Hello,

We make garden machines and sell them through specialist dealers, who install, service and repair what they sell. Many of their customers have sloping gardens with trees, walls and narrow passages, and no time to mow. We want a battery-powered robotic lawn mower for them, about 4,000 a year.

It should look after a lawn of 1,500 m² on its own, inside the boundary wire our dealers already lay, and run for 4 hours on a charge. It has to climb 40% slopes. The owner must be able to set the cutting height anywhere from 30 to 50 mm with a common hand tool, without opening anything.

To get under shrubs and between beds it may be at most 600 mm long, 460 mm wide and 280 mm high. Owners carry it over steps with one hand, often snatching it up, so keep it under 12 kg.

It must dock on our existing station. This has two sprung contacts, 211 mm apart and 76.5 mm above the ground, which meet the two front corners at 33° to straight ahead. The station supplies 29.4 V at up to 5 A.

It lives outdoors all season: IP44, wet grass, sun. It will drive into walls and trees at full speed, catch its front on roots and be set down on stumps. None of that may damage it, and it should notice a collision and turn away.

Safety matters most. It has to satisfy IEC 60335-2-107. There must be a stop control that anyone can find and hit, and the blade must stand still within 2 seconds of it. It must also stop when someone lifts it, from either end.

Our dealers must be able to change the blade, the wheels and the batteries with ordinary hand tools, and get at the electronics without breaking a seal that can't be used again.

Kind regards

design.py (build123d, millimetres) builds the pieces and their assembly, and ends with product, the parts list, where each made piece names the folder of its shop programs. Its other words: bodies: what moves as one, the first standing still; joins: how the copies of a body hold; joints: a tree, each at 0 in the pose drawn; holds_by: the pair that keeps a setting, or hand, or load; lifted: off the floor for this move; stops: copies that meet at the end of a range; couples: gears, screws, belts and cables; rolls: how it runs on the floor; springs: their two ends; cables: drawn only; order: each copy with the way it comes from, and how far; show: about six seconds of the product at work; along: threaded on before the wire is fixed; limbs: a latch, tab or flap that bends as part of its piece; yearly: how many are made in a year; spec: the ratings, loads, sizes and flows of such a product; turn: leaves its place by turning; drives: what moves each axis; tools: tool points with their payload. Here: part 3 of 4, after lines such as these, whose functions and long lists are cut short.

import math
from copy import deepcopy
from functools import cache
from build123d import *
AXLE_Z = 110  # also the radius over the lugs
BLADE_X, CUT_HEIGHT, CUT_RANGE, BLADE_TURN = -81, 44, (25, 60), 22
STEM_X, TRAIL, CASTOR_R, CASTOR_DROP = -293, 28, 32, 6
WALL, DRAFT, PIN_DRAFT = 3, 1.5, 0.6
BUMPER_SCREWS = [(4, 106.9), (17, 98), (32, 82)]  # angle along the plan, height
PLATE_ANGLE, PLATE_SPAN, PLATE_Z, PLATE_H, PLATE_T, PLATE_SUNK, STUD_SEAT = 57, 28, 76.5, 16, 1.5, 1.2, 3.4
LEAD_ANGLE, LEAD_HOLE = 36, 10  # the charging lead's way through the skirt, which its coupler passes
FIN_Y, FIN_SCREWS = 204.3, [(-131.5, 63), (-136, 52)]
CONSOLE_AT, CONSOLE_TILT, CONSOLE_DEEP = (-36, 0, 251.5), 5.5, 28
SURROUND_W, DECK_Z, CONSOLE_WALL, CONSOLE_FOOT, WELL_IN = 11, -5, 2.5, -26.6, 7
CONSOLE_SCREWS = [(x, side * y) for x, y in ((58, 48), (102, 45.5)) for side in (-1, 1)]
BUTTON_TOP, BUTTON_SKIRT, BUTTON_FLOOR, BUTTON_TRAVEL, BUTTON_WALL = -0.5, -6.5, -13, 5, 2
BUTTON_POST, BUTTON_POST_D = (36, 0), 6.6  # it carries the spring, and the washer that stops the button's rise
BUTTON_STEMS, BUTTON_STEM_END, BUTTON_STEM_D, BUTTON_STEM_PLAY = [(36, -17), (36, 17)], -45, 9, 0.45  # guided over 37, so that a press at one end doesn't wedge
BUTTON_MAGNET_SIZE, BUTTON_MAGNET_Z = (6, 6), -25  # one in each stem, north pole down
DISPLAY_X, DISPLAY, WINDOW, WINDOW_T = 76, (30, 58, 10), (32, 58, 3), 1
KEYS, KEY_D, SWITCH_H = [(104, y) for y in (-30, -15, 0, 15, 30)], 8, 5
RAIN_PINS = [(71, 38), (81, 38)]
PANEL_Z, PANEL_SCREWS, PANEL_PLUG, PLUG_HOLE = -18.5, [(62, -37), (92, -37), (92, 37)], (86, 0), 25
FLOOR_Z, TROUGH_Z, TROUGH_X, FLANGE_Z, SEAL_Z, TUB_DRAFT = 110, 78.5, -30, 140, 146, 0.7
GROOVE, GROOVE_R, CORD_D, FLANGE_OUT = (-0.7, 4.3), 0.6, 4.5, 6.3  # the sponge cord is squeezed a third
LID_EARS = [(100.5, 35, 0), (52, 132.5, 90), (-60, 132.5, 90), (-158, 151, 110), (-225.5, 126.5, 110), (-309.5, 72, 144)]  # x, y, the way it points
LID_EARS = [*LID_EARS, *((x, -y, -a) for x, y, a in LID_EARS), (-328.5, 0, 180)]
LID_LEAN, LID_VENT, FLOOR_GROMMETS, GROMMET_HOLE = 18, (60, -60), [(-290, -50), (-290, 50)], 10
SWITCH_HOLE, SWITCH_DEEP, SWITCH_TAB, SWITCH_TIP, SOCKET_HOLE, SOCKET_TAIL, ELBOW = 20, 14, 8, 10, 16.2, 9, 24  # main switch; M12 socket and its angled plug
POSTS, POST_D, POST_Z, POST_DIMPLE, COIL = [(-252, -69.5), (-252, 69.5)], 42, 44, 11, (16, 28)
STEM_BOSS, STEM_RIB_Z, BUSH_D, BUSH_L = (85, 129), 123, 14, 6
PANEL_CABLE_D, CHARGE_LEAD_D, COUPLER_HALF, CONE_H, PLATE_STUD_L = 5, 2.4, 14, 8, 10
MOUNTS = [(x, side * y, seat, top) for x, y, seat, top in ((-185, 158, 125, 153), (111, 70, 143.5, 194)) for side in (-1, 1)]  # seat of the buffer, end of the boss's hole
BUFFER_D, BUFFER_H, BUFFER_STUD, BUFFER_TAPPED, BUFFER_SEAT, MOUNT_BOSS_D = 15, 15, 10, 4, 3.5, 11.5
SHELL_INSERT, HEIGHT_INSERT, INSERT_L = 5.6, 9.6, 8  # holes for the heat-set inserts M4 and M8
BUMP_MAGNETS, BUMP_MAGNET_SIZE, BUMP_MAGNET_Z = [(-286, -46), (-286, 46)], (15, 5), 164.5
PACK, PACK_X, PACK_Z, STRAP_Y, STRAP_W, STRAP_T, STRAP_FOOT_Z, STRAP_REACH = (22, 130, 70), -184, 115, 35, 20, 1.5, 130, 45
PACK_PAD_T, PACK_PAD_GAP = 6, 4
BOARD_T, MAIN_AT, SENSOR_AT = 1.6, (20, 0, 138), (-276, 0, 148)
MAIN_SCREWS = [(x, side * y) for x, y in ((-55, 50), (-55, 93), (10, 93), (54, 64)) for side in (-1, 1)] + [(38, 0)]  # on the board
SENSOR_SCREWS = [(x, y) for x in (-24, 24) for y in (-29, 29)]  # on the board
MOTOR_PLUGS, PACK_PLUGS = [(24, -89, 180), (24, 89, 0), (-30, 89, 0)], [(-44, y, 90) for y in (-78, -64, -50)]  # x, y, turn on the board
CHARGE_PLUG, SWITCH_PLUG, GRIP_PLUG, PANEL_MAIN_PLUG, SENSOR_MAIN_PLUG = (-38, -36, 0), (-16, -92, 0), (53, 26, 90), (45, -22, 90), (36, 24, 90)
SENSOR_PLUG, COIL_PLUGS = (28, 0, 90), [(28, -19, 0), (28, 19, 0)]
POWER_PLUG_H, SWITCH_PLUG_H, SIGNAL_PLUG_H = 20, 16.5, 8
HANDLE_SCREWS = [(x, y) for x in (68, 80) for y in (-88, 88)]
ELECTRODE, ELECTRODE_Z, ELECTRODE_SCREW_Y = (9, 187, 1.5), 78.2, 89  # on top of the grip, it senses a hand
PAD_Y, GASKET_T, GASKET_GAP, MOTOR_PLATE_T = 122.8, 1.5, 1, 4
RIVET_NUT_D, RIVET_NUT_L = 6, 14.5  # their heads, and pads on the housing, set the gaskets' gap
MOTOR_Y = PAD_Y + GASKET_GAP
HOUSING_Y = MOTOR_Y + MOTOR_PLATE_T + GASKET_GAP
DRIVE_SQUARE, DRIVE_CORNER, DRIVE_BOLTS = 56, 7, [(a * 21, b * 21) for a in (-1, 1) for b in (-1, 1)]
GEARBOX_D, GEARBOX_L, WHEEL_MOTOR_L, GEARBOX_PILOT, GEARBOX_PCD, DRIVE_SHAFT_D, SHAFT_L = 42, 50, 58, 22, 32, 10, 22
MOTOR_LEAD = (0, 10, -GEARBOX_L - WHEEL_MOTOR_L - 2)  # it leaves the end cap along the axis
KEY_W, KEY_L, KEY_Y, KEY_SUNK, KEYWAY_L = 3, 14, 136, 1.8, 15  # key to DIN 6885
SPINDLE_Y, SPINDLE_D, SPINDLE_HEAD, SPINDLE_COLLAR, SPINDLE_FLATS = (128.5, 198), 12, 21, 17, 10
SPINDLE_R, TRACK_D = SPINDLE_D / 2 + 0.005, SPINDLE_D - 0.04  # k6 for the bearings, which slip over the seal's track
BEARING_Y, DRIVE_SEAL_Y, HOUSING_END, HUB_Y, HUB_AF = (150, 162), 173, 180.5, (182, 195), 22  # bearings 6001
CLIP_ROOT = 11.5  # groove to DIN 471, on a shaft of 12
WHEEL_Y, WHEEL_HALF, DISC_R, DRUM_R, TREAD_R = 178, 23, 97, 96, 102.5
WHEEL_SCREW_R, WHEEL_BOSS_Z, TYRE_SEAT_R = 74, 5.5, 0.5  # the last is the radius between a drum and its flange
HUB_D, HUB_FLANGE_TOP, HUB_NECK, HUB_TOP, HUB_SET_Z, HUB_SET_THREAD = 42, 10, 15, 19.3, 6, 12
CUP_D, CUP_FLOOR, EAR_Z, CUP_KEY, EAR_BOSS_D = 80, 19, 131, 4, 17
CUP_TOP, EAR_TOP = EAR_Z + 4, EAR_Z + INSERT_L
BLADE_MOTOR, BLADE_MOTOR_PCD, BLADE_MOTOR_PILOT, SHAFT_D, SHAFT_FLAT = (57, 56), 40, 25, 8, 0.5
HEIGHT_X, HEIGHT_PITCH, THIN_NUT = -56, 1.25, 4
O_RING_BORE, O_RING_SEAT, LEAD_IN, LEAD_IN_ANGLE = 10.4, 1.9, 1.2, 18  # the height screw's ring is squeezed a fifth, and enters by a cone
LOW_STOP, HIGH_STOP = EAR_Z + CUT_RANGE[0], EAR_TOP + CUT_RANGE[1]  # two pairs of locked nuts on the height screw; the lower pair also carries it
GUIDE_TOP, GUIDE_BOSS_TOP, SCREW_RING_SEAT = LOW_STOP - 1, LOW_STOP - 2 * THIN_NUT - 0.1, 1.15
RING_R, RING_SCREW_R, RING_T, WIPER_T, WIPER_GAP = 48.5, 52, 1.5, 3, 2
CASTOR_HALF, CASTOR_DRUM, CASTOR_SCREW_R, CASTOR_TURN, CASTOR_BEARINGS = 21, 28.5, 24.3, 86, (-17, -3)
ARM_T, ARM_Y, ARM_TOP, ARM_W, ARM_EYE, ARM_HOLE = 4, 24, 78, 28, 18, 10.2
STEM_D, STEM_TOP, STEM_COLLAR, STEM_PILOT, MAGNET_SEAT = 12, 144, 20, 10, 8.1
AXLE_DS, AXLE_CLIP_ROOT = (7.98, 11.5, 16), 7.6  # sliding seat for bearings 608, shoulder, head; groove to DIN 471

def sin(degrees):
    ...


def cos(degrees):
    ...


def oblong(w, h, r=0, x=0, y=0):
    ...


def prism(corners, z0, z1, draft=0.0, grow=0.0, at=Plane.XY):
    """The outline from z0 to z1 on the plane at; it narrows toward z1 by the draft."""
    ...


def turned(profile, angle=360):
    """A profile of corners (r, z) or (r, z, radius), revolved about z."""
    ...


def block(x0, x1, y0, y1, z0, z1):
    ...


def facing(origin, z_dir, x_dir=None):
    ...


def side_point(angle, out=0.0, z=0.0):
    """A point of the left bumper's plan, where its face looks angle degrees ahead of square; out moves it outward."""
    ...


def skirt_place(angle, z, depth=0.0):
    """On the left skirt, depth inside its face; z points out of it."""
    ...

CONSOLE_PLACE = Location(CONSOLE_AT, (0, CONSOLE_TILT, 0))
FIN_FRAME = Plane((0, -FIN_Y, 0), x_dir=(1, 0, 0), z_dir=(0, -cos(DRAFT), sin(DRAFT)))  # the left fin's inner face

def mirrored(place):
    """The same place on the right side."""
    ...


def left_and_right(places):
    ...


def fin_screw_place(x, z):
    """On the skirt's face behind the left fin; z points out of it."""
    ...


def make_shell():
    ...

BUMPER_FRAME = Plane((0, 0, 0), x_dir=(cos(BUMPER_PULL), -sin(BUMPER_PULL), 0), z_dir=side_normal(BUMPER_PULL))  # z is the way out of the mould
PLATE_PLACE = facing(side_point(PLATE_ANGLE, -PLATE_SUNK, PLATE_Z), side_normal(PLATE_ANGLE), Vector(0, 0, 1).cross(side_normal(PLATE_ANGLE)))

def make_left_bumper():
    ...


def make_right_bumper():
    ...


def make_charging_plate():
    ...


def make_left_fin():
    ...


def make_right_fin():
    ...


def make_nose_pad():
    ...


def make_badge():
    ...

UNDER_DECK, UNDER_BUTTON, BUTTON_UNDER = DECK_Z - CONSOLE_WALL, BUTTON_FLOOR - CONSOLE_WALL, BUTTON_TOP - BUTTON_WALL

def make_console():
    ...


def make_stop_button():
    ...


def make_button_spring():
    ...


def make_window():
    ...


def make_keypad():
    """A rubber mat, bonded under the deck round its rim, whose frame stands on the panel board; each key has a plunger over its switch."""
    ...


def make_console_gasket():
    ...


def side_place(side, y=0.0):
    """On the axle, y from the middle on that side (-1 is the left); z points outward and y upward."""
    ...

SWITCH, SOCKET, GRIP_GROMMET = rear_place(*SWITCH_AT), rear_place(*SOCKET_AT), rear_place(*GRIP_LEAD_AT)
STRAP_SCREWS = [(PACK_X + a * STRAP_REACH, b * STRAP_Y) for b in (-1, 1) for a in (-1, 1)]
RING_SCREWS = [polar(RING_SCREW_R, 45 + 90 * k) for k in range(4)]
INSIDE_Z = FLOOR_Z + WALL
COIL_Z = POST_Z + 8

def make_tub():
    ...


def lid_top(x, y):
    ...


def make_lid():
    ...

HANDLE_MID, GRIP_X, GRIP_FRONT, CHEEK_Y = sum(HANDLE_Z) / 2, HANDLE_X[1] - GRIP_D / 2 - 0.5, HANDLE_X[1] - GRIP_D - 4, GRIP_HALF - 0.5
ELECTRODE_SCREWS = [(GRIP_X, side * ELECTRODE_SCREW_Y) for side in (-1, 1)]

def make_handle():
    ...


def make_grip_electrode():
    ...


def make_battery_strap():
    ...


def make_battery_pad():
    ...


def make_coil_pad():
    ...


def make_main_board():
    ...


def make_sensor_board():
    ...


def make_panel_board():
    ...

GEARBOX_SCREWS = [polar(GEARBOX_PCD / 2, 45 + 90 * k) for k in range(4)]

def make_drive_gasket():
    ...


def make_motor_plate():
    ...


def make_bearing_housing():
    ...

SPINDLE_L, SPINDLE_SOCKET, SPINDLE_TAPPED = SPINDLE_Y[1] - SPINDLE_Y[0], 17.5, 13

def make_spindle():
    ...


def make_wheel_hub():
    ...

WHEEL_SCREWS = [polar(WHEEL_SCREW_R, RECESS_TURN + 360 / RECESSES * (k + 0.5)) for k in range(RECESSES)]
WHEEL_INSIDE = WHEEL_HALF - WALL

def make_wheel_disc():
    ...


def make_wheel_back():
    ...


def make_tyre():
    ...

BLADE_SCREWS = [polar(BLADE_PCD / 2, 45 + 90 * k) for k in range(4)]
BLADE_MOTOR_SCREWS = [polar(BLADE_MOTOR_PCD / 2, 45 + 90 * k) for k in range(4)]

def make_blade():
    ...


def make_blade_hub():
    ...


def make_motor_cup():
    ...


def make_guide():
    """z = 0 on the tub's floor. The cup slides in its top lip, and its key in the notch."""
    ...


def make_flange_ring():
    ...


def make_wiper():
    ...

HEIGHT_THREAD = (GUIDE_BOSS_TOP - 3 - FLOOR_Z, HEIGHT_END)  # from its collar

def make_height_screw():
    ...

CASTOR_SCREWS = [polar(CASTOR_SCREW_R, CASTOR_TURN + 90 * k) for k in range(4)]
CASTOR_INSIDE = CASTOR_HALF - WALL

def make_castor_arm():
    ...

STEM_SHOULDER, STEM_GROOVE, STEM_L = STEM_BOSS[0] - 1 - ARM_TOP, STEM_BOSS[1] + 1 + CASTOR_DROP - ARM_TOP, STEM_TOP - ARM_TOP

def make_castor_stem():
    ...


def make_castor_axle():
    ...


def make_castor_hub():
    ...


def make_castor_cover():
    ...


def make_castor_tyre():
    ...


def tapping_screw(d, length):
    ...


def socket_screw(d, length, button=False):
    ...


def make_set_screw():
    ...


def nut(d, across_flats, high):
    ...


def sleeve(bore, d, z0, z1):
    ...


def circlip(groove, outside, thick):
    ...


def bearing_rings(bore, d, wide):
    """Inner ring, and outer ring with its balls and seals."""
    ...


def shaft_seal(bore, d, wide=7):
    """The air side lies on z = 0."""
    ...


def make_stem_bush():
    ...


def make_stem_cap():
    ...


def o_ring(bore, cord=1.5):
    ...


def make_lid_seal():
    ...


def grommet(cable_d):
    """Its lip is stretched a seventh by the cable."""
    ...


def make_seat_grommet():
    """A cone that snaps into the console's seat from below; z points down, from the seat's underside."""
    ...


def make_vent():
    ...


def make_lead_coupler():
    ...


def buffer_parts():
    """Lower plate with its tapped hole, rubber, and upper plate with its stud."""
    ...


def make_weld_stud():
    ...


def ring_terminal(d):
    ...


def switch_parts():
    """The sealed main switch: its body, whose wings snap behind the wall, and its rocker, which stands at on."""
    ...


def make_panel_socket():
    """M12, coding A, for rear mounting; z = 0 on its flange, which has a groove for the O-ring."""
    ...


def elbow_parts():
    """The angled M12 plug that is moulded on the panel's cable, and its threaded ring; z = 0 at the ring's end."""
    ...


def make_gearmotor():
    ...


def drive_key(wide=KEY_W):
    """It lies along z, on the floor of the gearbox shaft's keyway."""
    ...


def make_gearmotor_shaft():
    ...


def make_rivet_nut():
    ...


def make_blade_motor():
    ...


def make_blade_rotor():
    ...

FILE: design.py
def make_battery_pack():
    with BuildPart() as pack:
        Box(*PACK, align=(Align.CENTER, Align.CENTER, Align.MIN))
        fillet(pack.edges().filter_by(Axis.Z), 8)
    return pack.part


def make_boundary_coil():
    d, high = COIL
    with BuildPart() as coil:
        add(turned([(0, 0), (d / 2 - 0.5, 0), (d / 2, 0.6), (d / 2, 11), (d / 2 - 1, 11), (d / 2 - 1, high - 3), (d / 2, high - 3), (d / 2, high), (0, high)]))
    return coil.part


def make_display():
    with BuildPart() as display:
        add(prism(oblong(DISPLAY[0], DISPLAY[1], 1), 0, DISPLAY[2] - 2.8))
        add(prism(oblong(DISPLAY[0] - 1, DISPLAY[1] - 2), DISPLAY[2] - 2.8, DISPLAY[2]))
    return display.part


def power_plug(ways):
    """Mini-Fit header, two rows at 4.2, with its latched plug."""
    length = 4.2 * ways / 2 + 1.2
    with BuildPart() as plug:
        add([prism(oblong(length, 9.6), 0, 12.8), prism(oblong(length - 0.4, 9.2), 12.8, POWER_PLUG_H), block(-1.7, 1.7, -6.8, -4.4, 8, POWER_PLUG_H - 1)])
        with Locations((0, 0, POWER_PLUG_H)), GridLocations(4.2, 4.2, ways // 2, 2):
            Box(3.4, 3.4, 3, mode=Mode.SUBTRACT)
    return plug.part


def make_switch_plug():
    """JST VH header, two ways at 3.96, with its latched plug."""
    with BuildPart() as plug:
        add([prism(oblong(7.9, 6.8), 0, 3.2), prism(oblong(7.7, 6), 3.2, SWITCH_PLUG_H), block(-2, 2, 2.8, 4.6, 4, SWITCH_PLUG_H - 2)])
    return plug.part


def signal_plug(ways):
    """JST PH header, one row at 2, with its keyed plug."""
    with BuildPart() as plug:
        add([prism(oblong(2 * ways + 1.9, 4.5), 0, 6), prism(oblong(2 * ways + 1.4, 3.2), 6, SIGNAL_PLUG_H)])
    return plug.part


# ======== Places


def at(x, y, z, turn=0):
    return Location((x, y, z), (0, 0, turn))


def under(x, y, z):
    """For what is put in from below."""
    return Location((x, y, z), (180, 0, 0))


def on_axle(y):
    return [side_place(side, y) for side in (-1, 1)]


def on_board(top, plug):
    return top * at(*plug[:2], 0, plug[2])


MAIN_TOP, SENSOR_TOP = at(*MAIN_AT) * at(0, 0, BOARD_T), at(*SENSOR_AT) * at(0, 0, BOARD_T)
CUTTER = at(BLADE_X, 0, CUT_HEIGHT)
BLADE = CUTTER * at(0, 0, 0, BLADE_TURN)
HEIGHT_SCREW = at(BLADE_X + HEIGHT_X, 0, FLOOR_Z)
CASTOR = facing((STEM_X - TRAIL, 0, CASTOR_R), (0, -1, 0), (1, 0, 0))
RING_Z = FLOOR_Z - WIPER_GAP - RING_T
SQUEEZE = (GASKET_T - GASKET_GAP) / 2
PLATES = left_and_right([PLATE_PLACE])
PLATE_BACK = under(0, 0, -STUD_SEAT)
TERMINAL = PLATE_BACK * at(0, 0, 3)  # between two nuts, so that no plastic lies in the contact
GEARMOTORS = [side_place(-1, MOTOR_Y), side_place(1, MOTOR_Y) * at(0, 0, 0, 180)]  # one lead leaves above the axle, the other below it
GRIP_TERMINAL = at(*ELECTRODE_SCREWS[1], ELECTRODE_Z + ELECTRODE[2], 180)
SOCKET_SEAT = SOCKET * at(0, 0, -WALL)
ELBOW_PLACE = SOCKET_SEAT * at(0, 0, 1.5)
SEAT_GROMMET = CONSOLE_PLACE * under(*PANEL_PLUG, -CONSOLE_DEEP - WALL)
COUPLERS = left_and_right([facing((-297, -100, 84), (0.17, 0.97, 0.17))])

if __name__ == "__main__":
    small_screw, screw = tapping_screw(2.9, 9.5), tapping_screw(3.9, 16)
    drive_inner, drive_outer = bearing_rings(12, 28, 8)
    castor_inner, castor_outer = bearing_rings(8, 22, 7)
    buffer_base, buffer_rubber, buffer_top = buffer_parts()
    switch_body, switch_rocker = switch_parts()
    elbow, elbow_ring = elbow_parts()
    clip, large_washer, m4x10 = circlip(CLIP_ROOT, 14.6, 1), sleeve(4.3, 12, 0, 1), socket_screw(4, 10)

    def copies(piece, places):
        return [place * piece for place in places]

    assembly = Compound(children=[
        at(0, 0, 0) * make_tub(),  # Tub-1
        at(0, 0, 0) * make_lid(),  # Lid-1
        at(0, 0, SEAL_Z - 1.5) * make_lid_seal(),  # Lid seal-1
        *copies(screw, [at(x, y, SEAL_Z + WALL) for x, y, _ in LID_EARS]),  # Lid screw
        *copies(grommet(CHARGE_LEAD_D), [at(x, y, INSIDE_Z) for x, y in FLOOR_GROMMETS]),  # Floor grommet
        lid_top(*LID_VENT) * make_vent(),  # Vent-1
        at(0, 0, 0) * make_handle(),  # Handle-1
        *copies(screw, [under(x, y, TROUGH_Z - WALL) for x, y in HANDLE_SCREWS]),  # Handle screw
        at(GRIP_X, 0, ELECTRODE_Z) * make_grip_electrode(),  # Grip electrode-1
        GRIP_TERMINAL * ring_terminal(3),  # Grip terminal-1
        *copies(small_screw, [at(*ELECTRODE_SCREWS[0], ELECTRODE_Z + ELECTRODE[2]), GRIP_TERMINAL * at(0, 0, 0.8)]),  # Electrode screw
        GRIP_GROMMET * grommet(CHARGE_LEAD_D),  # Grip grommet-1
        SWITCH * switch_body,  # Main switch-1
        SWITCH * switch_rocker,  # Switch rocker-1
        SOCKET_SEAT * make_panel_socket(),  # Panel socket-1
        SOCKET_SEAT * at(0, 0, -SCREW_RING_SEAT / 2) * o_ring(16),  # Socket O-ring-1
        SOCKET * nut(16, 19, 3),  # Socket nut-1
        ELBOW_PLACE * elbow,  # Cable plug-1
        ELBOW_PLACE * elbow_ring,  # Cable plug ring-1

        at(0, 0, 0) * make_shell(),  # Shell-1
        *copies(sleeve(4, SHELL_INSERT, -INSERT_L, 0), [under(x, y, seat + BUFFER_H) for x, y, seat, _ in MOUNTS]),  # Shell insert
        *copies(buffer_top, [at(x, y, seat) for x, y, seat, _ in MOUNTS]),  # Buffer top
        *copies(buffer_rubber, [at(x, y, seat) for x, y, seat, _ in MOUNTS]),  # Buffer rubber
        *copies(buffer_base, [at(x, y, seat) for x, y, seat, _ in MOUNTS]),  # Buffer base
        *copies(large_washer, [under(x, y, seat - BUFFER_SEAT) for x, y, seat, _ in MOUNTS]),  # Buffer washer
        *copies(socket_screw(4, 8, True), [under(x, y, seat - BUFFER_SEAT - 1) for x, y, seat, _ in MOUNTS]),  # Buffer screw
        *copies(sleeve(0, BUMP_MAGNET_SIZE[0], 0, BUMP_MAGNET_SIZE[1]), [at(x, y, BUMP_MAGNET_Z) for x, y in BUMP_MAGNETS]),  # Bump magnet
        at(0, 0, 0) * make_left_bumper(),  # Left bumper-1
        at(0, 0, 0) * make_right_bumper(),  # Right bumper-1
        *copies(small_screw, [p * under(0, 0, 0) for p in left_and_right([skirt_place(a, z, WALL) for a, z in BUMPER_SCREWS])]),  # Bumper screw
        *copies(make_charging_plate(), PLATES),  # Charging plate
        *copies(make_weld_stud(), [p * under(0, 0, -0.02) for p in PLATES]),  # Plate stud
        *copies(large_washer, [p * PLATE_BACK for p in PLATES]),  # Plate washer
        *copies(nut(4, 7, 2), [p * PLATE_BACK * at(0, 0, 1, 30) for p in PLATES]),  # Plate nut
        *copies(ring_terminal(4), [p * TERMINAL for p in PLATES]),  # Ring terminal
        *copies(nut(4, 7, 2), [p * TERMINAL * at(0, 0, 0.8, 30) for p in PLATES]),  # Terminal nut
        *copies(make_lead_coupler(), COUPLERS),  # Lead coupler
        FIN_FRAME.location * make_left_fin(),  # Left fin-1
        mirrored(FIN_FRAME.location) * at(0, 0, 0, 180) * make_right_fin(),  # Right fin-1
        *copies(small_screw, [p * under(0, 0, -WALL - 0.15) for p in left_and_right([fin_screw_place(x, z) for x, z in FIN_SCREWS])]),  # Fin screw
        at(0, 0, 0) * make_nose_pad(),  # Nose pad-1
        at(0, 0, 0) * make_badge(),  # Badge-1

        CONSOLE_PLACE * make_console(),  # Console-1
        CONSOLE_PLACE * at(0, 0, -CONSOLE_DEEP - 0.3) * make_console_gasket(),  # Console gasket-1
        *copies(tapping_screw(2.9, 13), [CONSOLE_PLACE * under(x, y, -CONSOLE_DEEP - WALL) for x, y in CONSOLE_SCREWS]),  # Console screw
        CONSOLE_PLACE * make_stop_button(),  # Stop button-1
        CONSOLE_PLACE * at(*BUTTON_POST, BUTTON_FLOOR) * make_button_spring(),  # Button spring-1
        CONSOLE_PLACE * under(*BUTTON_POST, UNDER_BUTTON) * sleeve(3.2, 9, 0, 0.8),  # Button washer-1
        CONSOLE_PLACE * under(*BUTTON_POST, UNDER_BUTTON - 0.8) * small_screw,  # Button screw-1
        *copies(sleeve(0, BUTTON_MAGNET_SIZE[0], 0, BUTTON_MAGNET_SIZE[1]), [CONSOLE_PLACE * at(x, y, BUTTON_MAGNET_Z) for x, y in BUTTON_STEMS]),  # Button magnet
        SEAT_GROMMET * make_seat_grommet(),  # Seat grommet-1
        CONSOLE_PLACE * at(DISPLAY_X, 0, DECK_Z - WINDOW_T) * make_window(),  # Window-1
        CONSOLE_PLACE * make_keypad(),  # Keypad-1
        CONSOLE_PLACE * at(0, 0, PANEL_Z - BOARD_T) * make_panel_board(),  # Panel board-1
        CONSOLE_PLACE * at(DISPLAY_X, 0, PANEL_Z) * make_display(),  # Display-1

        *copies(small_screw, [CONSOLE_PLACE * under(x, y, PANEL_Z - BOARD_T) for x, y in PANEL_SCREWS]),  # Panel screw
        *copies(socket_screw(3, 20, True), [CONSOLE_PLACE * at(x, y, DECK_Z) for x, y in RAIN_PINS]),  # Rain pin
        *copies(nut(3, 5.5, 2.4), [CONSOLE_PLACE * under(x, y, PANEL_Z - BOARD_T) for x, y in RAIN_PINS]),  # Rain pin nut

        *copies(make_gearmotor(), GEARMOTORS),  # Gearmotor
        *copies(make_gearmotor_shaft(), on_axle(MOTOR_Y)),  # Gearmotor shaft
        *copies(make_motor_plate(), on_axle(MOTOR_Y)),  # Motor plate
        *copies(m4x10, [p * at(x, y, 0) for p in on_axle(MOTOR_Y + MOTOR_PLATE_T) for x, y in GEARBOX_SCREWS]),  # Gearbox screw
        *copies(make_drive_gasket(), [side_place(side, y - SQUEEZE) for side in (-1, 1) for y in (PAD_Y, MOTOR_Y + MOTOR_PLATE_T)]),  # Drive gasket
        *copies(make_bearing_housing(), on_axle(HOUSING_Y)),  # Bearing housing
        *copies(socket_screw(4, 20), [p * at(x, y, 0) for p in on_axle(HOUSING_Y + WALL) for x, y in DRIVE_BOLTS]),  # Drive bolt
        *copies(make_rivet_nut(), [p * at(x, y, 0) for p in on_axle(PAD_Y) for x, y in DRIVE_BOLTS]),  # Rivet nut
        *copies(make_spindle(), on_axle(SPINDLE_Y[0])),  # Spindle
        *copies(drive_key(), on_axle(KEY_Y)),  # Drive key
        *copies(drive_inner, [side_place(side, y) for side in (-1, 1) for y in BEARING_Y]),  # Drive bearing inner
        *copies(drive_outer, [side_place(side, y) for side in (-1, 1) for y in BEARING_Y]),  # Drive bearing outer
        *copies(sleeve(12.1, 16, 0, BEARING_Y[1] - BEARING_Y[0] - 8), on_axle(BEARING_Y[0] + 8)),  # Bearing spacer
        *copies(clip, on_axle(BEARING_Y[1] + 8.05)),  # Spindle circlip
        *copies(shaft_seal(TRACK_D, 30), [p * under(0, 0, 7) for p in on_axle(DRIVE_SEAL_Y)]),  # Spindle seal

        *copies(make_wheel_hub(), on_axle(HUB_Y[0])),  # Wheel hub
        *copies(make_wheel_disc(), on_axle(WHEEL_Y)),  # Wheel disc
        *copies(make_wheel_back(), on_axle(WHEEL_Y)),  # Wheel back
        *copies(make_tyre(), on_axle(WHEEL_Y)),  # Tyre
        *copies(screw, [p * under(x, y, WHEEL_BOSS_Z - WALL) for p in on_axle(WHEEL_Y) for x, y in WHEEL_SCREWS]),  # Wheel screw
        *copies(sleeve(8.4, 16, 0, 1.6), on_axle(WHEEL_Y + WHEEL_INSIDE)),  # Hub washer
        *copies(socket_screw(8, 12), on_axle(WHEEL_Y + WHEEL_INSIDE + 1.6)),  # Hub screw

        at(BLADE_X, 0, INSIDE_Z) * make_guide(),  # Guide-1
        at(BLADE_X, 0, FLOOR_Z - (WIPER_GAP + WIPER_T) / 2) * make_wiper(),  # Wiper-1
        at(BLADE_X, 0, RING_Z) * make_flange_ring(),  # Flange ring-1
        *copies(screw, [under(BLADE_X + x, y, RING_Z) for x, y in RING_SCREWS]),  # Ring screw
        *copies(o_ring(4), [at(BLADE_X + x, y, INSIDE_Z + SCREW_RING_SEAT / 2) for x, y in RING_SCREWS]),  # Screw O-ring
        HEIGHT_SCREW * make_height_screw(),  # Height screw-1
        HEIGHT_SCREW * at(0, 0, O_RING_SEAT / 2) * o_ring(7.7),  # Height O-ring-1
        *copies(nut(8, 13, THIN_NUT), [at(BLADE_X + HEIGHT_X, 0, z + k * THIN_NUT, 30 * k) for z in (LOW_STOP - 2 * THIN_NUT, HIGH_STOP) for k in (0, 1)]),  # Stop nut
        CUTTER * make_motor_cup(),  # Motor cup-1
        CUTTER * at(HEIGHT_X, 0, EAR_TOP) * sleeve(8, HEIGHT_INSERT, -INSERT_L, 0),  # Height nut-1
        CUTTER * at(0, 0, CUP_FLOOR + WALL) * make_blade_motor(),  # Blade motor-1
        *copies(sleeve(4.1, 7, 0, 1), [CUTTER * under(x, y, CUP_FLOOR) for x, y in BLADE_MOTOR_SCREWS]),  # Sealing washer
        *copies(m4x10, [CUTTER * under(x, y, CUP_FLOOR - 1) for x, y in BLADE_MOTOR_SCREWS]),  # Blade motor screw
        CUTTER * at(0, 0, CUP_FLOOR - 7.5) * shaft_seal(15, 26),  # Blade seal-1
        BLADE * at(0, 0, CUP_FLOOR + WALL) * make_blade_rotor(),  # Blade rotor-1
        BLADE * make_blade_hub(),  # Blade hub-1
        BLADE * facing((0, SHAFT_D / 2 - SHAFT_FLAT + 8, HUB_SET_Z), (0, 1, 0)) * make_set_screw(),  # Hub set screw-1
        BLADE * under(0, 0, 0) * large_washer,  # Keeper washer-1
        BLADE * under(0, 0, -1) * socket_screw(4, 8, True),  # Keeper screw-1
        BLADE * make_blade(),  # Blade-1
        *copies(sleeve(5.3, 10, 0, 1), [BLADE * under(x, y, 0) for x, y in BLADE_SCREWS]),  # Blade washer
        *copies(socket_screw(5, 10), [BLADE * under(x, y, -1) for x, y in BLADE_SCREWS]),  # Blade screw

        *copies(make_stem_bush(), [under(STEM_X, 0, STEM_BOSS[0]), at(STEM_X, 0, STEM_BOSS[1])]),  # Stem bush
        at(STEM_X, 0, ARM_TOP) * make_castor_stem(),  # Castor stem-1
        at(STEM_X, 0, ARM_TOP + STEM_GROOVE) * clip,  # Stem circlip-1
        at(STEM_X, 0, STEM_TOP - 3) * sleeve(0, 8, 0, 3),  # Lift magnet-1
        at(STEM_X, 0, STEM_RIB_Z + 1) * make_stem_cap(),  # Stem cap-1
        at(STEM_X, 0, 0) * make_castor_arm(),  # Castor arm-1
        CASTOR * make_castor_axle(),  # Castor axle-1
        CASTOR * at(0, 0, ARM_Y + ARM_T) * sleeve(8.4, 24, 0, 2),  # Castor washer-1
        CASTOR * at(0, 0, ARM_Y + ARM_T + 2) * socket_screw(8, 16, True),  # Castor axle screw-1
        *copies(castor_inner, [CASTOR * at(0, 0, z) for z in CASTOR_BEARINGS]),  # Castor bearing inner
        *copies(castor_outer, [CASTOR * at(0, 0, z) for z in CASTOR_BEARINGS]),  # Castor bearing outer
        CASTOR * at(0, 0, CASTOR_BEARINGS[0] - 0.85) * circlip(AXLE_CLIP_ROOT, 10.2, 0.8),  # Axle circlip-1
        CASTOR * make_castor_hub(),  # Castor hub-1
        CASTOR * make_castor_cover(),  # Castor cover-1
        CASTOR * make_castor_tyre(),  # Castor tyre-1
        *copies(small_screw, [CASTOR * at(x, y, CASTOR_INSIDE + 2) for x, y in CASTOR_SCREWS]),  # Castor screw

        *copies(make_battery_pack(), [at(PACK_X + k * PACK[0], 0, PACK_Z) for k in (-1, 0, 1)]),  # Battery pack
        *copies(make_battery_pad(), [at(PACK_X, y, PACK_Z + PACK[2] - (PACK_PAD_T - PACK_PAD_GAP) / 2) for y in (-STRAP_Y, STRAP_Y)]),  # Battery pad
        *copies(make_battery_strap(), [at(PACK_X, y, STRAP_FOOT_Z) for y in (-STRAP_Y, STRAP_Y)]),  # Battery strap
        *copies(screw, [at(x, y, STRAP_FOOT_Z + STRAP_T) for x, y in STRAP_SCREWS]),  # Strap screw
        *copies(make_boundary_coil(), [at(x, y, COIL_Z) for x, y in POSTS]),  # Boundary coil
        *copies(make_coil_pad(), [at(x, y, COIL_Z + COIL[1]) for x, y in POSTS]),  # Coil pad
        at(*MAIN_AT) * make_main_board(),  # Main board-1
        at(*SENSOR_AT) * make_sensor_board(),  # Sensor board-1
        *copies(small_screw, [*(MAIN_TOP * at(x, y, 0) for x, y in MAIN_SCREWS), *(SENSOR_TOP * at(x, y, 0) for x, y in SENSOR_SCREWS)]),  # Board screw
        *copies(power_plug(8), [on_board(MAIN_TOP, plug) for plug in MOTOR_PLUGS]),  # Motor plug
        *copies(power_plug(4), [on_board(MAIN_TOP, plug) for plug in PACK_PLUGS]),  # Pack plug
        on_board(MAIN_TOP, CHARGE_PLUG) * power_plug(2),  # Charge plug-1
        on_board(MAIN_TOP, SWITCH_PLUG) * make_switch_plug(),  # Switch plug-1
        *copies(signal_plug(8), [on_board(MAIN_TOP, SENSOR_MAIN_PLUG), on_board(SENSOR_TOP, SENSOR_PLUG)]),  # Signal plug
        *copies(signal_plug(10), [on_board(MAIN_TOP, PANEL_MAIN_PLUG), CONSOLE_PLACE * under(*PANEL_PLUG, PANEL_Z - BOARD_T) * at(0, 0, 0, 90)]),  # Panel plug
        *copies(signal_plug(2), [on_board(SENSOR_TOP, plug) for plug in COIL_PLUGS]),  # Coil plug
        on_board(MAIN_TOP, GRIP_PLUG) * signal_plug(2),  # Grip plug-1
    ])


# ======== The product

RED, DARK, BLACK, STEEL = "#d91a2c plastic", "#3c3d40 plastic", "#1b1b1d plastic", "stainless steel"
UP, DOWN = [0, 0, 1], [0, 0, -1]
CONSOLE_UP, CONSOLE_DOWN = [sin(CONSOLE_TILT), 0, cos(CONSOLE_TILT)], [-sin(CONSOLE_TILT), 0, -cos(CONSOLE_TILT)]


def names(piece, *numbers):
    return [f"{piece}-{n}" for n in numbers]


def run(piece, last, first=1):
    return names(piece, *range(first, last + 1))


def xyz(place):
    return [round(v, 2) for v in place.position]


def way(place, sign=1):
    return [round(sign * v, 4) for v in Plane(place).z_dir]


def put(pieces, source=None, travel=30):
    pieces = [pieces] if isinstance(pieces, str) else pieces
    return {"put": pieces, "from": source, "travel": travel} if source else {"put": pieces}


def thread(male, d, pitch, start, end):
    return {"male": male, "d": d, "pitch": pitch, "from": list(start), "to": list(end)}


def made(material, finish, **more):
    return {"material": material, "finish": finish, **more}


def bought(name, finish=None, grams=None, **more):
    return {"bought": name, **({"finish": finish} if finish else {}), **({"grams": grams} if grams else {}), **more}


MADE = {  # the foam is closed-cell EPDM
    "Tub": made("PP-GF30", BLACK), "Lid": made("PP-GF30", BLACK), "Handle": made("PA6-GF30", BLACK), "Grip electrode": made("stainless steel 304", "black paint"),
    "Shell": made("ASA", RED), "Left bumper": made("ASA", DARK), "Right bumper": made("ASA", DARK), "Left fin": made("ASA", RED), "Right fin": made("ASA", RED),
    "Nose pad": made("TPE", "#3a3b3d rubber"), "Badge": made("ABS", "chrome"), "Charging plate": made("stainless steel 304", STEEL),
    "Console": made("ASA", "#2b2d31 plastic"), "Console gasket": made("foam", "black"), "Stop button": made("ASA", RED), "Button spring": made("stainless steel 304", STEEL),
    "Window": made("acrylic", "clear"), "Keypad": made("rubber EPDM", "grey rubber"),
    "Panel board": made("FR4", "green"), "Main board": made("FR4", "green"), "Sensor board": made("FR4", "green"),
    "Motor plate": made("aluminium 5052-H32", "black anodised"), "Drive gasket": made("foam", "black"), "Bearing housing": made("PA6-GF30", BLACK),
    "Spindle": made("stainless steel 303", STEEL, threads=[thread(False, 8, 1.25, (0, 0, SPINDLE_L), (0, 0, SPINDLE_L - SPINDLE_TAPPED))]),
    "Wheel hub": made("sintered stainless steel", STEEL), "Wheel disc": made("PA6-GF30", "#444548 plastic"), "Wheel back": made("PA6-GF30", "#444548 plastic"), "Tyre": made("rubber EPDM", "#242426 rubber"),
    "Guide": made("acetal (POM)", "white plastic"), "Wiper": made("foam", "black"), "Flange ring": made("stainless steel 304", STEEL),
    "Height screw": made("stainless steel 304", STEEL, threads=[thread(True, 8, HEIGHT_PITCH, (0, 0, HEIGHT_THREAD[0]), (0, 0, HEIGHT_THREAD[1]))]),
    "Motor cup": made("PBT-GF30", BLACK),  # it keeps its sliding size in wet grass
    "Blade hub": made("stainless steel 303", STEEL), "Blade": made("stainless spring steel 301", STEEL),
    "Castor stem": made("stainless steel 304", STEEL), "Castor arm": made("stainless steel 304", STEEL), "Castor axle": made("stainless steel 303", STEEL),
    "Castor hub": made("PA6-GF30", BLACK), "Castor cover": made("PA6-GF30", BLACK), "Castor tyre": made("rubber EPDM", "#303032 rubber"),
    "Coil pad": made("foam", "dark grey"), "Battery pad": made("foam", "dark grey"), "Battery strap": made("aluminium 5052-H32", "aluminium"),
}
GEARMOTOR = "brushless planetary gear motor 42 mm, 24 V 25 W, 77:1, 45 rpm, 4 N m, with Hall sensors, a keyed shaft of 10 and an axial lead"
BLADE_DRIVE = "brushless motor 57 mm, 24 V 70 W, 3000 rpm, 0.22 N m, with Hall sensors and two sealed ball bearings"
MAIN_SWITCH = "sealed round rocker switch, IP65, on-off, 16 A 30 V DC, for a hole of 20 in a wall to 3"
PANEL_SOCKET = "M12 A panel socket, 12 pins, IP67, 30 V 1.5 A, rear mount M16 x 1.5, with nut and pigtail"
CABLE_PLUG = "M12 A angled cable plug, 12 pins, IP67, 30 V 1.5 A, moulded on its cable"
BUFFER = "anti-vibration mount 15 x 15, 55 Shore A, stud M4 x 10 and tapped hole M4 x 4"
BOUGHT = {
    **{name: bought("TAPPING 3.9x16", STEEL) for name in ("Lid screw", "Handle screw", "Wheel screw", "Ring screw", "Strap screw")},
    **{name: bought("TAPPING 2.9x9.5", STEEL) for name in ("Bumper screw", "Fin screw", "Button screw", "Panel screw", "Castor screw", "Board screw", "Electrode screw")},
    **{name: bought(size, STEEL) for name, size in {
        "Console screw": "TAPPING 2.9x13", "Buffer screw": "ISO7380 M4x8", "Plate nut": "ISO4035 M4", "Terminal nut": "ISO4035 M4", "Rain pin": "ISO7380 M3x20", "Rain pin nut": "ISO4032 M3",
        "Gearbox screw": "ISO4762 M4x10", "Drive bolt": "ISO4762 M4x20", "Hub washer": "ISO7089 M8",
        "Hub screw": "ISO4762 M8x12", "Stop nut": "ISO4035 M8", "Keeper screw": "ISO7380 M4x8", "Blade motor screw": "ISO4762 M4x10", "Hub set screw": "ISO4026 M4x8",
        "Blade washer": "ISO7089 M5", "Blade screw": "ISO4762 M5x10", "Castor axle screw": "ISO7380 M8x16"}.items()},
    **{name: bought(f"knurled brass heat-set insert M{d}, {INSERT_L} long, for a hole of {hole}", "brass", material="brass C360", threads=[thread(False, d, pitch, (0, 0, 0), (0, 0, -INSERT_L))])
       for name, (d, pitch, hole) in {"Shell insert": (4, 0.7, SHELL_INSERT), "Height nut": (8, HEIGHT_PITCH, HEIGHT_INSERT)}.items()},
    "Height O-ring": bought("ORING 7.7x1.5"), "Screw O-ring": bought("ORING 4x1.5"), "Socket O-ring": bought("ORING 16x1.5"),
    "Bump magnet": bought("MAGNET 15x5"), "Button magnet": bought("MAGNET 6x6"), "Lift magnet": bought("MAGNET 8x3"),
    "Drive bearing inner": bought("BEARING 6001-2RS"), "Drive bearing outer": bought("BEARING 6001-2RS"), "Castor bearing inner": bought("BEARING 608-2RS"), "Castor bearing outer": bought("BEARING 608-2RS"),
    **{name: bought(f"large washer ISO7093 {size}, stainless", STEEL, material="stainless steel 304") for name, size in {"Buffer washer": "M4, 12 x 1", "Keeper washer": "M4, 12 x 1", "Plate washer": "M4, 12 x 1", "Button washer": "M3, 9 x 0.8", "Castor washer": "M8, 24 x 2"}.items()},
    **{name: bought(f"shaft circlip DIN 471 {size}, stainless", STEEL, material="stainless spring steel 301", flexible=True) for name, size in {"Spindle circlip": "12 x 1", "Stem circlip": "12 x 1", "Axle circlip": "8 x 0.8"}.items()},
    "Bearing spacer": bought("spacer ring 12 x 16 x 4, faces ground, stainless", STEEL, material="stainless steel 303"),
    "Spindle seal": bought("rotary shaft seal 12 x 30 x 7, type A, nbr", "black rubber", 8, material="rubber"),
    "Blade seal": bought("rotary shaft seal 15 x 26 x 7, type A, nbr", "black rubber", 5, material="rubber"),
    "Stem bush": bought("flanged plain bush 12 x 14 x 7, flange 20, plastic", "dark grey plastic", 1, material="filled pa6 with solid lubricant"),
    "Lid seal": bought(f"closed-cell EPDM sponge sealing cord {CORD_D} mm, 15 Shore A, spliced to a ring", "black rubber", 10, material="closed-cell EPDM foam"),
    **{name: bought(f"sealing grommet for a 10 mm hole in a 3 mm wall, for a cable of {CHARGE_LEAD_D} mm", "black rubber", 1, material="rubber EPDM", flexible=True) for name in ("Floor grommet", "Grip grommet")},
    "Seat grommet": bought(f"conical sealing grommet for a 25 mm hole in a 3 mm wall, for a cable of {PANEL_CABLE_D} mm", "black rubber", 2, material="rubber EPDM", flexible=True),
    "Main switch": bought(MAIN_SWITCH, "black plastic", 4.5, material="pa6"), "Switch rocker": bought(MAIN_SWITCH, "black plastic", 1.6, material="pc"),
    "Panel socket": bought(PANEL_SOCKET, "nickel", 20, material="brass, nickel plated", threads=[thread(True, 16, 1.5, (0, 0, 0), (0, 0, 10)), thread(False, 12, 1, (0, 0, 1), (0, 0, 10))]),
    "Socket nut": bought(PANEL_SOCKET, "nickel", 2.8, material="brass, nickel plated", threads=[thread(False, 16, 1.5, (0, 0, 0), (0, 0, 3))]),
    "Cable plug": bought(CABLE_PLUG, "black plastic", 6, material="pa66"),
    "Cable plug ring": bought(CABLE_PLUG, "nickel", 7, material="brass, nickel plated", threads=[thread(True, 12, 1, (0, 0, 0), (0, 0, 8.5))]),
    "Vent": bought("push-in membrane vent for a 10 mm hole, IP67", "black rubber", 1, material="rubber EPDM", flexible=True),
    "Stem cap": bought("round rubber end cap for 20 mm tube, 22 long", "black rubber", 2.5, material="rubber EPDM", flexible=True),
    "Sealing washer": bought("bonded seal M4, 4.1 x 7 x 1, stainless and nitrile", STEEL, 0.2, material="stainless steel 304"),
    "Rivet nut": bought("closed-end blind rivet nut M4, flat head 9 x 1 with seal, grip 3 to 4.5, stainless", STEEL, 2.2, material="stainless steel 304", threads=[thread(False, 4, 0.7, (0, 0, -5.5), (0, 0, 1 - RIVET_NUT_L))]),
    "Drive key": bought("parallel key DIN6885 A 3 x 3 x 14, steel C45", "bright steel", 0.9, material="steel C45"),
    "Lead coupler": bought("sealed in-line plug and socket, 1 way, 10 A", "black plastic", 2, material="PA6 V0 and brass"),
    "Buffer top": bought(BUFFER, "zinc steel", 2.9, material="zinc steel", threads=[thread(True, 4, 0.7, (0, 0, BUFFER_H), (0, 0, BUFFER_H + BUFFER_STUD))]),
    "Buffer rubber": bought(BUFFER, "black rubber", 2.4, material="rubber, 55 shore a", flexible=True),
    "Buffer base": bought(BUFFER, "zinc steel", 2.3, material="zinc steel", threads=[thread(False, 4, 0.7, (0, 0, 0), (0, 0, BUFFER_TAPPED))]),
    "Plate stud": bought(f"weld stud M4 x {PLATE_STUD_L}, ISO 13918 PT, stainless A2", STEEL, 1.2, material="stainless steel 304", threads=[thread(True, 4, 0.7, (0, 0, 2), (0, 0, PLATE_STUD_L))]),
    **{name: bought(f"bare ring terminal 1.5 mm2, M{d}", "tin", d / 4, material="copper") for name, d in {"Ring terminal": 4, "Grip terminal": 3}.items()},
    "Gearmotor": bought(GEARMOTOR, "grey zinc steel", 720, material="steel and zinc", threads=[thread(False, 4, 0.7, (x, y, 0), (x, y, -8)) for x, y in GEARBOX_SCREWS]),
    "Gearmotor shaft": bought(GEARMOTOR, "steel", 12, material="steel C45"),
    "Blade motor": bought(BLADE_DRIVE, "aluminium", 470, material="steel and aluminium", threads=[thread(False, 4, 0.7, (x, y, 0), (x, y, 7)) for x, y in BLADE_MOTOR_SCREWS]),
    "Blade rotor": bought(BLADE_DRIVE, "steel", 150, material="steel C45", threads=[thread(False, 4, 0.7, (0, 0, -SHAFT_L), (0, 0, 9 - SHAFT_L))]),
    "Battery pack": bought("lithium-ion battery pack 25.9 V 2.5 Ah, seven 18650 cells, with protection board and thermistor", "#2457a6 plastic", 350, material="cells in shrink sleeve"),
    "Boundary coil": bought("pickup coil 100 mH on a ferrite drum, 16 x 28", "copper", 22, material="ferrite and copper"),
    "Display": bought("graphic LCD 128 x 64, chip on glass, I2C, with backlight, 5 V 0.1 W", "#8fa58a plastic", 16, material="glass"),
    **{name: bought(f"Molex Mini-Fit Jr header and plug, {ways} ways, 9 A", "white plastic", ways, material="PA6 V0 and brass") for name, ways in {"Motor plug": 8, "Pack plug": 4, "Charge plug": 2}.items()},
    **{name: bought(f"JST PH header and plug, {ways} ways, 2 A", "white plastic", ways / 8, material="PA6 V0 and brass") for name, ways in {"Signal plug": 8, "Panel plug": 10, "Coil plug": 2, "Grip plug": 2}.items()},
    "Switch plug": bought("JST VH header and plug, 2 ways, 10 A", "white plastic", 1.5, material="PA6 V0 and brass"),
}


def wheel_body(n):
    return [*(f"{piece}-{n}" for piece in ("Gearmotor shaft", "Drive key", "Spindle", "Bearing spacer", "Spindle circlip", "Wheel hub", "Wheel disc", "Wheel back", "Tyre", "Hub washer", "Hub screw")),
            *run("Drive bearing inner", 2 * n, 2 * n - 1), *run("Wheel screw", 5 * n, 5 * n - 4)]


def drive_steps(n):
    """The housing is finished on the bench, and then slides over the gearbox's shaft: no press goes through balls or gears."""
    out, inward = [0, 2 * n - 3, 0], [0, 3 - 2 * n, 0]
    bearing = lambda k: [f"Drive bearing inner-{k}", f"Drive bearing outer-{k}"]
    return [{"group": f"spindle {n}", "steps": [put(f"Spindle-{n}"), put(bearing(2 * n - 1), out, 55), put(f"Bearing spacer-{n}", out, 45)]},  # pressed by its inner ring
            {"group": f"housing {n}", "steps": [put(f"Bearing housing-{n}"), put(f"@spindle {n}", inward, 75),  # pressed by the outer ring, with a tube over the spindle's head
                                                put(bearing(2 * n), out, 40),  # pressed by both rings, with the spindle's head on the anvil
                                                put(f"Spindle circlip-{n}", out), put(f"Spindle seal-{n}", out)]},
            {"group": f"motor {n}", "steps": [put([f"Gearmotor-{n}", f"Gearmotor shaft-{n}"]), put(f"Motor plate-{n}", out), put(run("Gearbox screw", 4 * n, 4 * n - 3), out), put(f"Drive key-{n}", UP),
                                              put(f"Drive gasket-{2 * n}", out), put(f"Drive gasket-{2 * n - 1}", inward, 115)]},
            put(run("Rivet nut", 4 * n, 4 * n - 3), out), put(f"@motor {n}", out, 120), put(f"@housing {n}", out), put(run("Drive bolt", 4 * n, 4 * n - 3), out)]


def wheel_steps(n):
    out, inward = [0, 2 * n - 3, 0], [0, 3 - 2 * n, 0]
    return [{"group": f"wheel {n}", "steps": [put(f"Wheel disc-{n}"), put(f"Wheel hub-{n}", inward), put(f"Tyre-{n}", inward, 45), put(f"Wheel back-{n}", inward, 45), put(run("Wheel screw", 5 * n, 5 * n - 4), inward, 45)]},
            put(f"@wheel {n}", out, 60), put(f"Hub washer-{n}", out), put(f"Hub screw-{n}", out)]  # 9 N m, through the washer on to the spindle's end; its flats carry the torque


def trim_steps(n, side):
    """Bumper, charging plate and fin of one side."""
    pick = lambda place: left_and_right([place])[n - 1]
    plate, fin = PLATES[n - 1], pick(FIN_FRAME.location)
    return [{"group": f"plate {n}", "steps": [put(f"Charging plate-{n}"), put(f"Plate stud-{n}", way(plate, -1))]},
            {"group": f"bumper {n}", "steps": [put(f"{side} bumper-1"), put(f"@plate {n}", way(plate)), *(put(f"{piece}-{n}", way(plate, -1), 15) for piece in ("Plate washer", "Plate nut", "Ring terminal", "Terminal nut"))]},
            put(f"@bumper {n}", way(pick(BUMPER_FRAME.location)), 40),
            *(put(f"Bumper screw-{3 * n - 2 + k}", way(pick(skirt_place(a, z)), -1), 20) for k, (a, z) in enumerate(BUMPER_SCREWS)),
            put(f"{side} fin-1", way(fin)), put(run("Fin screw", 2 * n, 2 * n - 1), way(fin, -1), 20)]


def cable(d, finish, start, *points, end, first="chassis"):
    """From start to end, each a place whose z points along the lead as it leaves, through points on the chassis; at a grommet, places give the lead its way."""
    spots = [p.position if isinstance(p, Location) else Vector(p) for p in (start, *points, end)]
    free = lambda a, here, b: [round(v, 3) for v in ((b - here).normalized() + (here - a).normalized()).normalized()]
    ways = [way(start), *(way(p) if isinstance(p, Location) else free(*spots[k:k + 3]) for k, p in enumerate(points)), way(end, -1)]
    return {"d": d, "finish": finish, "through": [[first if k == 0 else "chassis", [round(v, 2) for v in spot], ways[k]] for k, spot in enumerate(spots)]}


def main_plug(plug, high=POWER_PLUG_H, aside=0):
    return MAIN_TOP * at(plug[0], plug[1] + aside, high)


def plate_lead(n, finish):
    """From the ring terminal through the skirt to the coupler."""
    flip = lambda v: (v.X, (1 - 2 * n) * v.Y, v.Z)
    return cable(CHARGE_LEAD_D, finish, PLATES[n] * TERMINAL * facing((13, 0, 2), (1, 0, 0)), flip(side_point(LEAD_ANGLE + 7, -5.6, PLATE_Z)), flip(side_point(LEAD_ANGLE, -9.2, PLATE_Z)), flip(Vector(-302, -121, 80)),
                 end=COUPLERS[n] * under(0, 0, -COUPLER_HALF))


def charge_lead(n, finish, *points):
    """From the coupler through the floor, and along the points to the main board."""
    (x, y), side = FLOOR_GROMMETS[n], 2 * n - 1
    return cable(CHARGE_LEAD_D, finish, COUPLERS[n] * at(0, 0, COUPLER_HALF), (x, y + side * 10, 91), at(x, y, FLOOR_Z - 3), at(x, y, INSIDE_Z + 2), *points, end=main_plug(CHARGE_PLUG, aside=2.1 * side))


def motor_lead(n):
    """From the gearmotor's end cap, back along it, and up past the board's edge."""
    side, start = 2 * n - 1, GEARMOTORS[n] * under(*MOTOR_LEAD)
    z = start.position.Z
    points = [(5, 1, z), (20, -6, z), (41, 4, z), (47, 50, 116), (42, 92, 122), (27, 107, 134), (10, 107, 155), (13, 102, 171), (27, 96, 178), (39, 91, 173)]
    return cable(5, "black rubber", start, *((x, side * y, z) for x, y, z in points), end=main_plug(MOTOR_PLUGS[n]))


def switch_lead(n):
    """From a tab of the main switch up past the board's rear corner."""
    d = 2 * n - 1
    return cable(CHARGE_LEAD_D, "red rubber", SWITCH * under(0, 3.5 * d, -SWITCH_DEEP - SWITCH_TAB), (56, -58, 115 + 3.5 * d), (63, -82, 115 + 3 * d), (74 - 2 * d, -93 - 2 * d, 136), (66 - d, -84 - 2 * d, 161 - d), (44, -76, 166 - 2 * d),
                 (14 + 3 * d, -86, 170 - d), end=on_board(MAIN_TOP, SWITCH_PLUG) * at(2 * d, 0, SWITCH_PLUG_H))


CHARGE_RUN = [(-225, -98, 132), (-150, -112, 134), (-80, -104, 156), (-30, -96, 166), (-6, -74, 168), (-10, -48, 173)]
PANEL_LOOP = [facing((44, 18, 187), (0, 1, 0)), (49, 36, 187), (67, 49, 187), (92, 50, 183), (108, 48, 168)]  # over the lid, with slack for the shell's travel
MAIN_PLUGS = [*run("Motor plug", 3), *run("Pack plug", 3), "Charge plug-1", "Switch plug-1", "Signal plug-1", "Panel plug-1", "Grip plug-1"]
HEIGHT_TURNS = [360 * (z - CUT_HEIGHT) / HEIGHT_PITCH for z in CUT_RANGE]

product = {
    "name": "Robotic lawn mower",
    "yearly": 4000,
    "pieces": {**{name: {"folder": name.lower().replace(" ", "_"), **piece} for name, piece in MADE.items()}, **BOUGHT},
    "bodies": {
        "chassis": ["Tub-1"],  # with the shell, which floats a few mm on its rubber buffers
        "left wheel": wheel_body(1), "right wheel": wheel_body(2),
        "castor": ["Castor stem-1", "Stem circlip-1", "Lift magnet-1", "Castor arm-1", "Castor axle-1", "Castor washer-1", "Castor axle screw-1", "Axle circlip-1", *run("Castor bearing inner", 2)],
        "castor wheel": ["Castor hub-1", "Castor cover-1", "Castor tyre-1", *run("Castor screw", 4), *run("Castor bearing outer", 2)],
        "height screw": ["Height screw-1", *run("Stop nut", 4)],
        "cutter": ["Motor cup-1", "Height nut-1", "Blade motor-1", "Blade seal-1", *run("Sealing washer", 4), *run("Blade motor screw", 4)],
        "blade": ["Blade rotor-1", "Blade hub-1", "Hub set screw-1", "Keeper washer-1", "Keeper screw-1", "Blade-1", *run("Blade washer", 4), *run("Blade screw", 4)],
        "stop button": ["Stop button-1", *run("Button magnet", 2), "Button washer-1", "Button screw-1"],
        "rocker": ["Switch rocker-1"],
    },
    "joins": [
        *([copy, "Tub-1", "press"] for copy in run("Stem bush", 2)), *([copy, "Tub-1", "press"] for copy in run("Coil pad", 2)), ["Stem cap-1", "Tub-1", "press"],
        *([copy, "Shell-1", "press"] for copy in run("Shell insert", 4)), ["Height nut-1", "Motor cup-1", "press"],  # knurled, and melted in
        *([copy, "Tub-1", "crimp"] for copy in run("Rivet nut", 8)),  # set from outside, with a rivet-nut tool
        ["Keypad-1", "Console-1", "glue"], *([copy, "Console-1", "glue"] for copy in run("Rain pin", 2)),  # in sealant
        *([f"Battery pad-{n}", f"Battery strap-{n}", "glue"] for n in (1, 2)),  # self-adhesive
        *([f"Hub screw-{n}", f"Spindle-{n}", "glue"] for n in (1, 2)),  # medium threadlocker; every other machine screw, and the plates' nuts, have it too
        ["Nose pad-1", "Shell-1", "snap"], ["Main switch-1", "Tub-1", "snap"], ["Badge-1", "Shell-1", "glue"],
        ["Lift magnet-1", "Castor stem-1", "glue"], ["Window-1", "Console-1", "glue"], ["Blade seal-1", "Motor cup-1", "press"],
        ["Castor stem-1", "Castor arm-1", "weld"],  # TIG, round the collar
        ["Castor tyre-1", "Castor hub-1", "press"], *([copy, "Castor hub-1", "press"] for copy in run("Castor bearing outer", 2)),
        *(join for n in (1, 2) for join in (
            [f"Plate stud-{n}", f"Charging plate-{n}", "weld"],  # capacitor discharge
            [f"Bump magnet-{n}", "Shell-1", "glue"], [f"Button magnet-{n}", "Stop button-1", "glue"],
            *([f"Drive gasket-{k}", f"Motor plate-{n}", "glue"] for k in (2 * n - 1, 2 * n)),  # self-adhesive
            [f"Drive key-{n}", f"Gearmotor shaft-{n}", "press"],  # keyway P9
            [f"Spindle seal-{n}", f"Bearing housing-{n}", "press"], [f"Tyre-{n}", f"Wheel disc-{n}", "press"],
            *([f"Drive bearing outer-{k}", f"Bearing housing-{n}", "press"] for k in (2 * n - 1, 2 * n)), *([f"Drive bearing inner-{k}", f"Spindle-{n}", "press"] for k in (2 * n - 1, 2 * n)))),
        *([copy, "Main board-1", "solder"] for copy in MAIN_PLUGS),
        *([copy, "Sensor board-1", "solder"] for copy in ["Signal plug-2", *run("Coil plug", 2)]), *([copy, "Panel board-1", "solder"] for copy in ("Panel plug-2", "Display-1")),  # only the headers are soldered, and the plugs pull out of them
    ],
    "joints": [
        {"name": "left wheel", "type": "hinge", "on": "chassis", "moves": "left wheel", "at": [0, -WHEEL_Y, AXLE_Z], "axis": [0, -1, 0]},
        {"name": "right wheel", "type": "hinge", "on": "chassis", "moves": "right wheel", "at": [0, WHEEL_Y, AXLE_Z], "axis": [0, -1, 0]},
        {"name": "castor", "type": "turn-slide", "on": "chassis", "moves": "castor", "at": [STEM_X, 0, STEM_BOSS[0]], "axis": UP, "range": {"slide": [-CASTOR_DROP, 0], "turn": [-180, 180]}, "lifted": True, "holds_by": "load"},  # it swivels without end
        {"name": "castor roll", "type": "hinge", "on": "castor", "moves": "castor wheel", "at": xyz(CASTOR), "axis": [0, -1, 0]},
        {"name": "height screw", "type": "hinge", "on": "chassis", "moves": "height screw", "at": xyz(HEIGHT_SCREW), "axis": DOWN, "range": HEIGHT_TURNS, "holds_by": ["Height O-ring-1", "Height screw-1"]},
        {"name": "cut height", "type": "slide", "on": "chassis", "moves": "cutter", "at": [BLADE_X, 0, FLOOR_Z], "axis": UP, "range": [z - CUT_HEIGHT for z in CUT_RANGE]},
        {"name": "blade", "type": "hinge", "on": "cutter", "moves": "blade", "at": xyz(CUTTER), "axis": UP},
        {"name": "stop", "type": "slide", "on": "chassis", "moves": "stop button", "at": xyz(CONSOLE_PLACE * at(*BUTTON_POST, BUTTON_FLOOR)), "axis": CONSOLE_DOWN, "range": [0, BUTTON_TRAVEL]},
        {"name": "main switch", "type": "hinge", "on": "chassis", "moves": "rocker", "at": xyz(SWITCH), "axis": [0, 1, 0], "range": [0, 2 * SWITCH_TIP], "holds_by": ["Switch rocker-1", "Main switch-1"]},
    ],
    "stops": [
        {"joint": "cut height", "at": CUT_RANGE[0] - CUT_HEIGHT, "between": ["Height nut-1", "Stop nut-2"]}, {"joint": "cut height", "at": CUT_RANGE[1] - CUT_HEIGHT, "between": ["Height nut-1", "Stop nut-3"]},
        {"joint": "stop", "at": 0, "between": ["Button washer-1", "Console-1"]}, {"joint": "stop", "at": BUTTON_TRAVEL, "between": ["Stop button-1", "Console-1"]},
        {"joint": "castor.slide", "at": 0, "between": ["Castor stem-1", "Stem bush-1"]}, {"joint": "castor.slide", "at": -CASTOR_DROP, "between": ["Stem circlip-1", "Stem bush-2"]},
    ],
    "couples": [{"follows": "cut height", "drive": "height screw", "ratio": HEIGHT_PITCH / 360, "between": ["Height nut-1", "Height screw-1"]}],
    "limbs": [{"name": f"key {k}", "of": "Keypad-1", "box": [[x - 4.7, y - 4.7, PANEL_Z + SWITCH_H], [x + 4.7, y + 4.7, DECK_Z + 2]], "at": xyz(CONSOLE_PLACE * at(x - 4.7, y, UNDER_DECK)), "axis": [0, 1, 0], "range": [0, 8]}
              for k, (x, y) in enumerate(KEYS, 1)],
    "springs": [{"copy": "Button spring-1", "from": ["chassis", xyz(CONSOLE_PLACE * at(*BUTTON_POST, BUTTON_FLOOR))], "to": ["stop button", xyz(CONSOLE_PLACE * at(*BUTTON_POST, BUTTON_UNDER))]}],
    "rolls": {"along": [-1, 0, 0], "wheels": [["left wheel", "Tyre-1"], ["right wheel", "Tyre-2"], ["castor roll", "Castor tyre-1"]]},
    "drives": [
        {"joint": "left wheel", "by": ["Gearmotor-1", "Gearmotor shaft-1"], "rated": 4, "peak": 10, "speed": 260},
        {"joint": "right wheel", "by": ["Gearmotor-2", "Gearmotor shaft-2"], "rated": 4, "peak": 10, "speed": 260},
        {"joint": "blade", "by": ["Blade motor-1", "Blade rotor-1"], "rated": 0.22, "peak": 0.35, "speed": 18000},
    ],
    "tools": [{"on": "Blade-1", "at": xyz(CUTTER), "payload_kg": 0}],
